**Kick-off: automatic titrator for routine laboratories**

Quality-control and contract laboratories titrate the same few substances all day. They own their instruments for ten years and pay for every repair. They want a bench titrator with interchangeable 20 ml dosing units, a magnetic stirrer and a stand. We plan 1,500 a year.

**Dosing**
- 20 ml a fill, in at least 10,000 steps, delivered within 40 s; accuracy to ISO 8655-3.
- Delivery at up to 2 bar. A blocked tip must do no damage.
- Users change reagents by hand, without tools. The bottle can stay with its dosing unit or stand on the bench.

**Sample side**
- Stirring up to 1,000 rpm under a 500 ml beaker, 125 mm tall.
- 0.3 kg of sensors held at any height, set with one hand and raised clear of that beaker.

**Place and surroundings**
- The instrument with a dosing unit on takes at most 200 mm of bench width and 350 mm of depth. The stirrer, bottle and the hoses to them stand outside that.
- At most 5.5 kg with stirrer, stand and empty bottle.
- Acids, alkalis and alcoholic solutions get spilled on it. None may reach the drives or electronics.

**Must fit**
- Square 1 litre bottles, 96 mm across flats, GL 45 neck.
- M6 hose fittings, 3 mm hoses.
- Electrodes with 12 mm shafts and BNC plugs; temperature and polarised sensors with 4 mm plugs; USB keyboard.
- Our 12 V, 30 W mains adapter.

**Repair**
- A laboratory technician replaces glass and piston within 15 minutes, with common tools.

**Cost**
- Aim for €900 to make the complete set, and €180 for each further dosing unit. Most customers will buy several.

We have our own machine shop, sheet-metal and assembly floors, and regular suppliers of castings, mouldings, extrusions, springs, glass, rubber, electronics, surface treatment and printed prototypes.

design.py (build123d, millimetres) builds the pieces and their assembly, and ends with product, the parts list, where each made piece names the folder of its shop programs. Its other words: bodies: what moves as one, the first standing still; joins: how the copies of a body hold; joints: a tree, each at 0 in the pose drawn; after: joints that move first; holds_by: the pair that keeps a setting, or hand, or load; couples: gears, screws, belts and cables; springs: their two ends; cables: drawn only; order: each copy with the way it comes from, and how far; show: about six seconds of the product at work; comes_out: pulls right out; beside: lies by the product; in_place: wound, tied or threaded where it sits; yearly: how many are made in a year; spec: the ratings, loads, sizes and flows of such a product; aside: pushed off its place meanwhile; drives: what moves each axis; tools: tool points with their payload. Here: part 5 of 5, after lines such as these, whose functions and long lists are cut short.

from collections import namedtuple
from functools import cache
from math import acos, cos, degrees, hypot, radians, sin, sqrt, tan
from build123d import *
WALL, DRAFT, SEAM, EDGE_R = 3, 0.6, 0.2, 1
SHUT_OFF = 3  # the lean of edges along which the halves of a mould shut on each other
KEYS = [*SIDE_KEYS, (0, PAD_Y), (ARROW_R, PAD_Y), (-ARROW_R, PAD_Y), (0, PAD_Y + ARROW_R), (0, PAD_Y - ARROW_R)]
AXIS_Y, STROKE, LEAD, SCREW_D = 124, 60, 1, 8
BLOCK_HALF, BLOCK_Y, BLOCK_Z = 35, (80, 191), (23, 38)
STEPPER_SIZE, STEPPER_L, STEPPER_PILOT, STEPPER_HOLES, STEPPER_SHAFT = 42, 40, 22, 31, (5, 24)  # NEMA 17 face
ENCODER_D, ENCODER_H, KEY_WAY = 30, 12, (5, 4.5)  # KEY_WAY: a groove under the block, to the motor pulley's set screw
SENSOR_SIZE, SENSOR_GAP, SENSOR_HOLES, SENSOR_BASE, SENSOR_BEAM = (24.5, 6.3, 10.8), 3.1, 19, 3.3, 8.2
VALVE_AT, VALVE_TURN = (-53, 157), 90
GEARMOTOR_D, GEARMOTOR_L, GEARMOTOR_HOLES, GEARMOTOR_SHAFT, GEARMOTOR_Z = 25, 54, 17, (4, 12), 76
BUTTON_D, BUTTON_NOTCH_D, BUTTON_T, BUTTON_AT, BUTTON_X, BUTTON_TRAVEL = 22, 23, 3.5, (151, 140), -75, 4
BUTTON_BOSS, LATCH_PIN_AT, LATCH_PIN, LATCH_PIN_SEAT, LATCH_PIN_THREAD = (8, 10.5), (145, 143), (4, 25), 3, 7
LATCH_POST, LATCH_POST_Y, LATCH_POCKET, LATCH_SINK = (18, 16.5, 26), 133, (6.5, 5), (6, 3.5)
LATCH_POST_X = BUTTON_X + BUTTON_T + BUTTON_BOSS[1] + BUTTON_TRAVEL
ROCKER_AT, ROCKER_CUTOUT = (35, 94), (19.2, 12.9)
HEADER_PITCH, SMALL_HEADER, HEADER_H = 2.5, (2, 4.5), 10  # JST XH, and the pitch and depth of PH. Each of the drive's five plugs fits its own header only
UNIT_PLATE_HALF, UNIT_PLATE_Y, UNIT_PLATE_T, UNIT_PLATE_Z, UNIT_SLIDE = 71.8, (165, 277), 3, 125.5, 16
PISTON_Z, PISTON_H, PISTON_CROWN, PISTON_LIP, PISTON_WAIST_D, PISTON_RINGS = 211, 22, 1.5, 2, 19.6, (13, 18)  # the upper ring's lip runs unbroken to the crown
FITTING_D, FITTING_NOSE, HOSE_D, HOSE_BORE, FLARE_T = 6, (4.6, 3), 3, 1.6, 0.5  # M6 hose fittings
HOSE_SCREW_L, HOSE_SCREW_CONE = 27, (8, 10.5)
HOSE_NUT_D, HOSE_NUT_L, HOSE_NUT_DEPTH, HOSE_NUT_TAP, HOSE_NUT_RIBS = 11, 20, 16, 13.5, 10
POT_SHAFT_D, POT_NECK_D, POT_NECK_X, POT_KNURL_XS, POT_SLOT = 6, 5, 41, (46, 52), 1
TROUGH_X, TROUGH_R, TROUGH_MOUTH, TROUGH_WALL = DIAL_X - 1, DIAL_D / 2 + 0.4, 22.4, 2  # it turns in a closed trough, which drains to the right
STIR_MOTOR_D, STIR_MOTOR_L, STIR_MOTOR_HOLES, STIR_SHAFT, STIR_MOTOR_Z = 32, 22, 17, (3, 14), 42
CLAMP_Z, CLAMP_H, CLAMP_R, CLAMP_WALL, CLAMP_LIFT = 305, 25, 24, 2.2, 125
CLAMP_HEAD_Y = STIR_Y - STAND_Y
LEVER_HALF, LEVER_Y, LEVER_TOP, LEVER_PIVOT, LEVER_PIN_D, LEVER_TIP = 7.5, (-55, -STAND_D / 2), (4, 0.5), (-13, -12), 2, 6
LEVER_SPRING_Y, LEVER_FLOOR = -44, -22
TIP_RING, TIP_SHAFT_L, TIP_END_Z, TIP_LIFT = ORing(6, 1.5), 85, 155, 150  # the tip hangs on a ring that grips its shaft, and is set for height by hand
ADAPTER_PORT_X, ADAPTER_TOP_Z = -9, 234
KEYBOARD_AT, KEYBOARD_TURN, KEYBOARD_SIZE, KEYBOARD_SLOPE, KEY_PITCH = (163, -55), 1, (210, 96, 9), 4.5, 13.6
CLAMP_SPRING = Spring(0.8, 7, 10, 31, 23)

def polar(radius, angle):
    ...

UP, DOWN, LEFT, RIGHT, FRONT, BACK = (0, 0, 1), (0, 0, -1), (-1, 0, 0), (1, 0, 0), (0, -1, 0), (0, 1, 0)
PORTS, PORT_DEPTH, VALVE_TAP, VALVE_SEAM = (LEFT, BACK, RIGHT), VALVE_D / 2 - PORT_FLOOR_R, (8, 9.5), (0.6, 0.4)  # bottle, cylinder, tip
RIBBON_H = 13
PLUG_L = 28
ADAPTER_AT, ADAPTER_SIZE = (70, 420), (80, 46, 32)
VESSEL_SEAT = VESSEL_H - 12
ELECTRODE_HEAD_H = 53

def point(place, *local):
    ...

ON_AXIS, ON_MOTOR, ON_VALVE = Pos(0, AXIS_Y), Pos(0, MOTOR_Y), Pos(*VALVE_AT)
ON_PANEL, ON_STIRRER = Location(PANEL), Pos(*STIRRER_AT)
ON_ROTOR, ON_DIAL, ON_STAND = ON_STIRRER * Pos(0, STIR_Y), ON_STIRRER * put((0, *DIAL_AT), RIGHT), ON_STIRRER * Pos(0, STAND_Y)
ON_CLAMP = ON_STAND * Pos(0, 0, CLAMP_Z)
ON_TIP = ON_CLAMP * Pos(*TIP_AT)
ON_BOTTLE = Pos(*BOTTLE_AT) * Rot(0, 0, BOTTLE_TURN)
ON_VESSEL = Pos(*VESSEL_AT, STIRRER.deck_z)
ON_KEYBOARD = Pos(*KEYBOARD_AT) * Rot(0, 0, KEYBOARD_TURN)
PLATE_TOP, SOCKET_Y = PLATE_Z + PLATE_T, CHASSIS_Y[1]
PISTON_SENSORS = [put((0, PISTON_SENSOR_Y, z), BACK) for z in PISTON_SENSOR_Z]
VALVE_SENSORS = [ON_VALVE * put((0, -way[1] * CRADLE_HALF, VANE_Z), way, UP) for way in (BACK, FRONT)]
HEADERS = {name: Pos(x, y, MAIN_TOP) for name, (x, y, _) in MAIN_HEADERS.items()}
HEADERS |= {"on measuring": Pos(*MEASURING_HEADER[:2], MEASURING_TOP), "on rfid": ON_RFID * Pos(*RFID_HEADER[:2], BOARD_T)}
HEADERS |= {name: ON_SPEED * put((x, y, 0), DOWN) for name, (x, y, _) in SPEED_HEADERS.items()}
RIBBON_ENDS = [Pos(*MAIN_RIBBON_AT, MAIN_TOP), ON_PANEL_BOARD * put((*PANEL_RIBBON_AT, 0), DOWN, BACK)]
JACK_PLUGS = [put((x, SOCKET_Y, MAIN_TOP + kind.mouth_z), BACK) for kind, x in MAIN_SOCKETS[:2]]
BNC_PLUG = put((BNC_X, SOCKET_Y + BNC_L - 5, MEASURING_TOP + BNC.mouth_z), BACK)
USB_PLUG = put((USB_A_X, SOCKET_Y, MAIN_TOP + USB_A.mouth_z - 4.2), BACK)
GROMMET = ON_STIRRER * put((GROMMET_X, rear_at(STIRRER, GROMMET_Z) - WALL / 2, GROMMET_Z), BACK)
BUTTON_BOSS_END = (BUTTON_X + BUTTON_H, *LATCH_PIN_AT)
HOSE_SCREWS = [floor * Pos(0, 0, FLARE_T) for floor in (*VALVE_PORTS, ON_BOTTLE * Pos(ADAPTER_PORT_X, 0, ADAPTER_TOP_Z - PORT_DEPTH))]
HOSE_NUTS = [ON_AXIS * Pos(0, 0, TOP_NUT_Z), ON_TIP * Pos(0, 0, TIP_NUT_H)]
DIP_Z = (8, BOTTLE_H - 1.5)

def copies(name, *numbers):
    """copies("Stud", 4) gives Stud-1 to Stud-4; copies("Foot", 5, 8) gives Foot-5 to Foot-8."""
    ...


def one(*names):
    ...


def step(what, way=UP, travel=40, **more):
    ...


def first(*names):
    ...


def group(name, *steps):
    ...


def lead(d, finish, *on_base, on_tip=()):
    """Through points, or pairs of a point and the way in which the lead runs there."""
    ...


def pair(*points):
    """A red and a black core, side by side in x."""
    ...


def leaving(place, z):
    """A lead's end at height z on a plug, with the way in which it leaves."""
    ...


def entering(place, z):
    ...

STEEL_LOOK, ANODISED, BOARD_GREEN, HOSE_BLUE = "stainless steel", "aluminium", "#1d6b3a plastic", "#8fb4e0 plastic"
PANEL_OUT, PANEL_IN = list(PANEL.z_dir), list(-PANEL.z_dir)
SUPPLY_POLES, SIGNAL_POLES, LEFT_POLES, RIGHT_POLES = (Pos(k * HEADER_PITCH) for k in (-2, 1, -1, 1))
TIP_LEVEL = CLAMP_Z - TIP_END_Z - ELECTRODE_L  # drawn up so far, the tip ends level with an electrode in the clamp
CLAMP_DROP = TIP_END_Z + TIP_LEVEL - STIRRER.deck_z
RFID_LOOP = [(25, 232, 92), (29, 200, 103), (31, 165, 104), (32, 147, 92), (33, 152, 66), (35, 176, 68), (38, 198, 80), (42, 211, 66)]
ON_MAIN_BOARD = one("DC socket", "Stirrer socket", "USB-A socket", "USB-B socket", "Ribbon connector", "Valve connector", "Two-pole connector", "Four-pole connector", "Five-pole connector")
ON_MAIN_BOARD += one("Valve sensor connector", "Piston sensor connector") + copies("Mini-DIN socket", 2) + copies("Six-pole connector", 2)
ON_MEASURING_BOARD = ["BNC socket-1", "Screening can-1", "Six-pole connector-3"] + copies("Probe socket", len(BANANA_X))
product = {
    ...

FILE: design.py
    "couples": [
        {"follows": "lead screw", "drive": "piston", "ratio": -360 / LEAD, "between": one("Lead screw", "Lead nut")},
        {"follows": "stepper", "drive": "lead screw", "between": one("Motor pulley", "Screw pulley"), "belt": "Belt-1"},
    ],
    "drives": [
        {"joint": "piston", "by": one("Stepper stator", "Stepper rotor"), "rated": 220, "peak": 400, "speed": 2},
        {"joint": "valve", "by": one("Gearmotor case", "Gearmotor output"), "rated": 0.4, "peak": 0.8, "speed": 90},
        {"joint": "stirrer", "by": one("Stirrer motor case", "Stirrer motor shaft"), "rated": 0.008, "peak": 0.02, "speed": 6000},
    ],
    "tools": [{"on": "Clamp-1", "at": point(ON_TIP, 0, 0, TIP_END_Z - CLAMP_Z), "payload_kg": 0.3}],
    "springs": [
        {"copy": "Latch spring-1", "from": ["latch", BUTTON_BOSS_END], "to": ["base", [LATCH_POST_X + LATCH_POCKET[1], *LATCH_PIN_AT]]},
        {"copy": "Clamp spring-1", "from": ["clamp", point(ON_CLAMP, 0, LEVER_SPRING_Y, LEVER_FLOOR)], "to": ["clamp lever", point(ON_CLAMP, 0, LEVER_SPRING_Y, LEVER_FLOOR + CLAMP_SPRING.fitted)]},
    ],
    # Rails: 12 V 2.5 A from the mains adapter, through socket, rocker switch, fuse and diode; the switch cuts all drives.
    #   5 V 2 A from the main board's step-down converter; 3.3 V 0.5 A from its regulator; on the measuring board isolated 9 V 0.1 A, regulated to 5 V.
    # Stepper: DRV8825 on 12 V, four-core lead. It is set to 0.66 A a phase, so that the piston stalls at about 400 N.
    #   Its encoder, 5 V: a processor timer, five-core lead. A stall is seen within a step; the dose stops and is not counted, and the piston runs back until the pressure is gone. There is no brake.
    # Valve gearmotor: DRV8871 on 12 V, limited to 0.78 A, two-core lead.
    # Stirrer motor, 0.8 A stalled: switched 12 V from the small rear socket, behind its own fuse and diode, beige lead, chopped on the speed board, two-core lead.
    # Four optical switches, 3.3 V: processor inputs, a three-core lead each; each pair ends in one plug, the valve's on a shared ground pole.
    # Keys, the stop key among them, and display: ribbon.
    # RFID board and measuring board: a supply pair and a signal lead each. Electrode: coaxial lead to the BNC socket. Keyboard: USB.
    # Ribbon and RFID lead lie in loops, so that they are plugged in, and pulled, with the hood lifted clear.
    "cables": [
        lead(HOSE_D, HOSE_BLUE, leaving(HOSE_SCREWS[2], HOSE_SCREW_CONE[1]), (20, 157, 172), (62, 176, 166), (92, 240, 146), (128, 312, 132), (160, 356, 175), (176, 365, 242),
             on_tip=[(196, 345, 325), (204, 302, 355), (208, 233, 357), (204, 179, 343), entering(HOSE_NUTS[1], HOSE_NUT_L)]),  # a flared FEP hose like the others, which carries the titrant to the tip
        lead(3, "black rubber", (point(ON_MOTOR, 0, STEPPER_SIZE / 2 + 6, BLOCK_Z[1] + STEPPER_L - 5.5), BACK), (-6, 209, 66), entering(HEADERS["stepper"], HEADER_H)),
        lead(3, "grey rubber", (point(ON_MOTOR, 0, ENCODER_D / 2 + 5, BLOCK_Z[1] + STEPPER_L + ENCODER_H / 2), BACK), (7, 205, 82), (16, 213, 68), entering(HEADERS["encoder"], HEADER_H)),
        *pair((point(ON_VALVE, 0, GEARMOTOR_D / 2 - 0.3, GEARMOTOR_Z - GEARMOTOR_L + 5), BACK), (-49, 184, 38), (-43, 201, 56), entering(HEADERS["valve motor"], HEADER_H)),
        lead(2, "grey rubber", (point(VALVE_SENSORS[0], 0, -SENSOR_SIZE[1] / 2, 2), RIGHT), (-38, 150, 92), (-37, 180, 88), (-46, 207, 70), entering(HEADERS["valve sensors"] * LEFT_POLES, HEADER_H)),
        lead(2, "grey rubber", (point(VALVE_SENSORS[1], 0, SENSOR_SIZE[1] / 2, 2), RIGHT), (-37, 186, 96), (-44, 210, 80), entering(HEADERS["valve sensors"] * RIGHT_POLES, HEADER_H)),
        lead(2, "grey rubber", (point(PISTON_SENSORS[0], SENSOR_SIZE[0] / 2, 0, 1.5), RIGHT), (42, 112, 52), (42, 170, 58), (30, 196, 60), (5, 206, 59), entering(HEADERS["piston sensors"] * LEFT_POLES, HEADER_H)),
        lead(2, "grey rubber", (point(PISTON_SENSORS[1], SENSOR_SIZE[0] / 2, 0, 1.5), RIGHT), (44, 110, 100), (44, 170, 76), (32, 197, 69), (10, 209, 62), entering(HEADERS["piston sensors"] * RIGHT_POLES, HEADER_H)),
        lead(1, "grey plastic", leaving(RIBBON_ENDS[1], RIBBON_H), (54, 76, 96), (56, 80, 60), (56, 92, 28), (56, 116, 28), (56, 126, 60), (56, 136, 92), (54, 160, 94), (50, 182, 70), (34, 212, 62), entering(RIBBON_ENDS[0], RIBBON_H)),
        *pair(leaving(HEADERS["on rfid"] * SUPPLY_POLES, HEADER_H), *[(x - 4, y, z) for x, y, z in RFID_LOOP], entering(HEADERS["rfid"] * SUPPLY_POLES, HEADER_H)),
        lead(3, "grey rubber", leaving(HEADERS["on rfid"] * SIGNAL_POLES, HEADER_H), *[(x + 3.5, y, z) for x, y, z in RFID_LOOP], entering(HEADERS["rfid"] * SIGNAL_POLES, HEADER_H)),
        *pair(leaving(HEADERS["on measuring"] * SUPPLY_POLES, HEADER_H), (36, 230, 90), (42, 223, 74), entering(HEADERS["measuring"] * SUPPLY_POLES, HEADER_H)),
        lead(3, "grey rubber", leaving(HEADERS["on measuring"] * SIGNAL_POLES, HEADER_H), (43.5, 230, 90), (49.5, 223, 74), entering(HEADERS["measuring"] * SIGNAL_POLES, HEADER_H)),
        *pair(([ROCKER_AT[0], SOCKET_Y - 17, ROCKER_AT[1]], FRONT), (10, 255, 95), (-30, 230, 88), entering(HEADERS["switch"], HEADER_H)),
        *pair(leaving(HEADERS["motor"], HEADER_H), point(ON_STIRRER, -3.5, 50, 31.5), point(ON_STIRRER, -1, 60, 27), (point(ON_ROTOR, 0, -STIR_MOTOR_D / 2, STIR_MOTOR_Z - STIR_MOTOR_L + 5), BACK)),
        lead(3.5, "#d9d4b4 rubber", leaving(JACK_PLUGS[1], PLUG_L), (-45, 328, 58), (-68, 316, 66), (-83, 313, 56), (-92, 312, 38), (-85, 310, 15), (-66, 312, 3), (-30, 345, 3), (60, 350, 3), (150, 325, 22), entering(GROMMET, 11.5), entering(GROMMET, -3.5)),
        *pair(entering(GROMMET, -3.5), point(ON_STIRRER, -24, 170, 44), point(ON_STIRRER, 18, 125, 38), point(ON_STIRRER, 26, 88, 32), point(ON_STIRRER, 21, 53, 30.5), entering(HEADERS["supply"], HEADER_H)),
        lead(4, "black rubber", leaving(ON_VESSEL, VESSEL_SEAT + ELECTRODE_HEAD_H), (224, 252, 278), (210, 279, 293), (204, 315, 288), (197, 344, 270), (187, 364, 241), (170, 375, 150), (150, 388, 70), (60, 385, 55), (-55, 365, 58), (-88, 345, 58), (-96, 338, 72), (-84, 342, 82), (-55, 350, 80), entering(BNC_PLUG, PLUG_L)),
        lead(3, "black rubber", (point(ON_KEYBOARD, 0, KEYBOARD_SIZE[1] / 2, 8), BACK), (170, 18, 6), (209, 38, 4), (258, 40, 4), (296, 34, 4), (337, 2, 2), (321, -22, 2), (303, 11, 6), (345, 38, 6), (381, 36, 2), (350, 14, 6),
             (282, 16, 10), (262, 28, 8), (305, 48, 10), (337, 64, 6), (360, 91, 2), (335, 118, 2), (318, 170, 2), (310, 270, 2), (250, 345, 2), (120, 372, 7), (10, 345, 22), entering(USB_PLUG, PLUG_L)),
        lead(3.5, "black rubber", ([ADAPTER_AT[0] - ADAPTER_SIZE[0] / 2, ADAPTER_AT[1], ADAPTER_SIZE[2] / 2], LEFT), (-20, 410, 4), (-44, 365, 14), entering(JACK_PLUGS[0], PLUG_L)),
    ],
    "order": [
        group("piston motor", first("Stepper stator", "Stepper rotor"), step("Motor pulley", DOWN), step("Set screw", RIGHT)),
        group("piston sensors", first("Sensor upright"), step(copies("Optical switch", 2), BACK), step(copies("Switch screw", 4), FRONT), step(copies("Switch nut", 4), BACK)),
        group("carriage", first("Carriage"), step(copies("Guide bush", 2)), step("Lead nut"), step(copies("Lead nut screw", 2)), step("Push rod")),
        group("coupling", first("Valve coupling"), step("Valve hub", DOWN), step("Hub pin", LEFT)),
        group("valve drive", first("Valve cradle"), step(one("Gearmotor case", "Gearmotor output"), DOWN), step(copies("Gearmotor screw", 2)), step(["@coupling"]), step("Coupling set screw", RIGHT),
              step(copies("Optical switch", 3, 4), RIGHT), step(copies("Switch nut", 5, 8), RIGHT), step(copies("Switch screw", 5, 6), FRONT), step(copies("Switch screw", 7, 8), BACK)),
        group("top plate", first("Top plate"), step(copies("Frame post", 2), DOWN), step(["@valve drive"], DOWN), step(copies("Cradle screw", 4), DOWN), step("Coupling O-ring")),
        group("spindle", first("Lead screw"), step(["Bearing outer ring-2", "Bearing inner ring-2"], DOWN), step("Bearing shim", DOWN), step("Outer shim", DOWN), step(one("Bearing outer ring", "Bearing inner ring"), DOWN)),  # pressed by their inner rings
        group("drive", first("Bearing block"), step(["@spindle"]), step("Bearing cap", UP, 90), step(copies("Bearing cap screw", 4)),
              step("Bearing spacer", DOWN), step("Screw pulley", DOWN), step("Pulley set screw", RIGHT), step(["@piston motor"]), step(copies("Stepper screw", 4), DOWN),
              step("Belt", DOWN), step("Belt washer", DOWN), step("Lock nut", DOWN), step(["Lock nut-2"], DOWN),
              step(copies("Guide rod", 2)), step(copies("Lower rod screw", 2), DOWN), step(["@carriage"], UP, 90), step(["@piston sensors"], FRONT), step(copies("Upright screw", 2)),
              step(["@top plate"], UP, 150), step(copies("Upper rod screw", 2))),
        group("chassis", first("Chassis"), step(copies("Standoff", 6), DOWN), step(copies("Clinch nut", 4), FRONT)),
        group("main board", first("Main board"), step(ON_MAIN_BOARD)),
        group("measuring board", first("Measuring board"), step(ON_MEASURING_BOARD)),
        group("panel board", first("Panel board"), step(["Display-1"] + copies("Key switch", len(KEYS)), PANEL_OUT), step(["Ribbon connector-2"], PANEL_IN)),
        group("rfid board", first("RFID board"), step(["Six-pole connector-4"], DOWN), step("Reader coil")),
        group("key panel", first("Panel backing"), step(copies("Panel stud", 4), PANEL_OUT), step("Key film", PANEL_OUT), step("Display window", PANEL_IN)),
        group("latch", first("Latch post"), step("Latch dowel", LEFT), step("Latch pin", RIGHT), step("Latch spring", LEFT), step("Latch button", LEFT)),

        group("hood", first("Hood"), step(["@key panel"], PANEL_OUT), step(copies("Panel spacer", 4), PANEL_IN, 20), step(["@panel board"], PANEL_IN, 20), step(copies("Panel nut", 4), PANEL_IN, 20),
              step(["@rfid board"], DOWN), step(copies("RFID board screw", 2), DOWN)),
        group("valve", first("Valve body"), step("Valve plug", UP, 50), step("Valve washer", DOWN), step("Valve spring", DOWN), step("Drive stub", DOWN), step("Stub pin", LEFT)),
        group("cylinder", first("Piston core"), step("Piston O-ring"), step(["Piston O-ring-2"]), step("Piston"), step("Piston rod", DOWN), step("Glass cylinder", UP, 60)),
        group("sleeve", first("Sleeve"), step("Pressure disc", DOWN, 110), step("Cushion", DOWN, 110)),
        group("dosing unit", first("Carrier"), step("Cylinder seat", UP, 110), step(copies("Seat screw", 3), DOWN, 80), step("Thrust tube", DOWN, 80), step(["@valve"]), step(copies("Valve screw", 2), DOWN),
              step("Carrier plate", DOWN), step(copies("Carrier plate screw", 4), DOWN), step("RFID tag", UP, 60), step("Bottle holder", UP, 60), step(copies("Holder screw", 2), UP, 60),
              {"put": copies("Drip tube", 2), "path": [[0, 0, 48], [0, 150, 0]]}, step(["@cylinder"], UP, 160), step(["@sleeve"], UP, 130)),
        group("stirrer motor", first("Motor bridge"), step(one("Stirrer motor case", "Stirrer motor shaft"), DOWN), step(copies("Stirrer motor screw", 2)), step("Magnet rotor"), step(["Set screw-2"], RIGHT), step(copies("Magnet", 2))),
        group("speed board", first("Speed board"), step(one("Potentiometer", "Potentiometer shaft")), step(copies("Two-pole connector", 2, 3), DOWN)),
        group("stirrer top", first("Stirrer hood"), step(["@stirrer motor"], DOWN, 60), step(copies("Bridge screw", 2), DOWN),
              {"put": ["@speed board"], "path": [[TROUGH_X - WALL - POT_KNURL_XS[1], 0, 0], [0, 0, -60]]}, step(copies("Speed board screw", 3), DOWN), step("Dial O-ring", RIGHT), step("Dial", RIGHT), step("Mat")),
        group("stand", first("Stand rod"), step("Stand O-ring", DOWN, 60)),
        group("clamp", first("Clamp"), step("Clamp spring"), step("Clamp lever"), step("Lever pin", LEFT), step("Tip ring"), step(one("Tip shaft", "Tip nozzle"), UP, 160)),
        group("bottle insert", first("Bottle adapter"), step("Dip tube", DOWN)),
        first("Tub"), step(copies("Foot", 4), DOWN), step(["@chassis"], UP, 110), step(copies("Chassis screw", 4), UP, 110),
        {"put": ["@main board"], "path": [[0, -3, 0], [0, 0, 110]]}, step(copies("Board screw", 2), UP, 90), step(copies("Board pillar", 4), UP, 90),
        {"put": ["@measuring board"], "path": [[0, -19, 0], [0, 0, 60]]}, step(copies("Board screw", 3, 6), UP, 60), step("Rocker switch", BACK),
        step(["@drive"], UP, 120), step(copies("Tub screw", 6), DOWN), step("Rear cover", (0, *polar(1, SHUT_OFF)), 60), step(copies("Cover screw", 4), BACK), step(["@hood"], UP, 150), step(copies("Hood screw", 2)), step(copies("Stud", 4)),
        step("Deck seal"), step(copies("Anchor", 2), UP, 60), step(["@latch"]), step(copies("Latch post screw", 2)),
        {"put": ["@dosing unit"], "path": [[0, UNIT_SLIDE, 0], [0, 0, 200]], "aside": {name: [BUTTON_TRAVEL, 0, 0] for name in one("Latch button", "Latch pin")}},
        step("Stirrer tub", UP, 100), step(copies("Foot", 5, 8), DOWN), step("Foot plate"), step("Grommet"), step(["@stirrer top"], UP, 70), step(copies("Stirrer front screw", 2) + copies("Stirrer rear screw", 2), DOWN),
        step(["@stand"], UP, 60), step(["@clamp"], UP, 260), step("Storage vessel", RIGHT, 80), step(one("Electrode head", "Electrode shaft"), UP, 130),
        step("Bottle"), step(["@bottle insert"], UP, 230), step("Bottle cap", UP, 60),
        *[{"put": one(name), "in_place": "threaded"} for name in ("Bottle hose", "Link hose")],  # each hose comes with its fittings on it, put on before its ends were flared
        step(["Hose screw-1"], LEFT), {"put": ["Hose screw-2"], "path": [[0, PORT_DEPTH + 1, 0], [0, 0, 130]]}, step(["Hose screw-3"], RIGHT, 130), step(["Hose screw-4"] + copies("Hose nut", 2), UP, 60),
        step(one("DC plug", "Stirrer plug", "USB plug", "BNC plug"), BACK), step(one("Mains adapter", "Keyboard", "Rack")), step("Shield", UP, 400),
    ],
    "show": [
        {"move": {"clamp lever": LEVER_TIP, "tip": TIP_LEVEL}, "seconds": 0.5}, {"move": {"clamp": 12 - CLAMP_DROP}, "seconds": 1}, {"move": {"clamp lever": 0, "dial": -90}, "seconds": 0.4},
        {"move": {"valve": VALVE_TURN, "stirrer": 360}, "seconds": 0.7}, {"move": {"piston": STROKE, "stirrer": 1800}, "seconds": 2, "steady": True},
        {"move": {"valve": 0, "stirrer": 2160}, "seconds": 0.7}, {"move": {"piston": 0, "stirrer": 3240}, "seconds": 1.4, "steady": True},
    ],
    "beside": one("Shield", "Rack", "Keyboard", "Mains adapter"),
    "spec": {
        "grams": 4600,  # 3.5 kg for base, dosing unit and empty bottle; 1.1 kg is an estimate for stirrer, stand and electrode; without what lies beside it
        "volts": 12,
        "watts": 30,
        "work": [{"drive": "stepper", "by": "motor", "out": "piston", "travel": STROKE, "newtons": 150, "rated": 135}],  # 2 bar on the piston, and its lips' friction; the motor's torque at its set current
        "loads": [{"in": "Glass cylinder-1", "bar": 2}, {"on": "Clamp-1", "newtons": 3, "way": DOWN, "at": point(ON_CLAMP, 0, CLAMP_HEAD_Y, 0)}],
        "flows": [
            {"of": "water", "bar": 1, "in": point(ON_BOTTLE, ADAPTER_PORT_X, 0, DIP_Z[0] + 2), "out": [0, AXIS_Y, PISTON_Z + PISTON_H + STROKE], "open": {"valve": 0}, "shut": {"valve": VALVE_TURN}, "bore": 1.5},
            {"of": "water", "bar": 2, "in": [0, AXIS_Y, PISTON_Z + PISTON_H + STROKE], "out": point(HOSE_SCREWS[2], 0, 0, HOSE_SCREW_CONE[0]), "open": {"valve": VALVE_TURN}, "shut": {"valve": 0}, "bore": 1.5},
        ],
    },
}
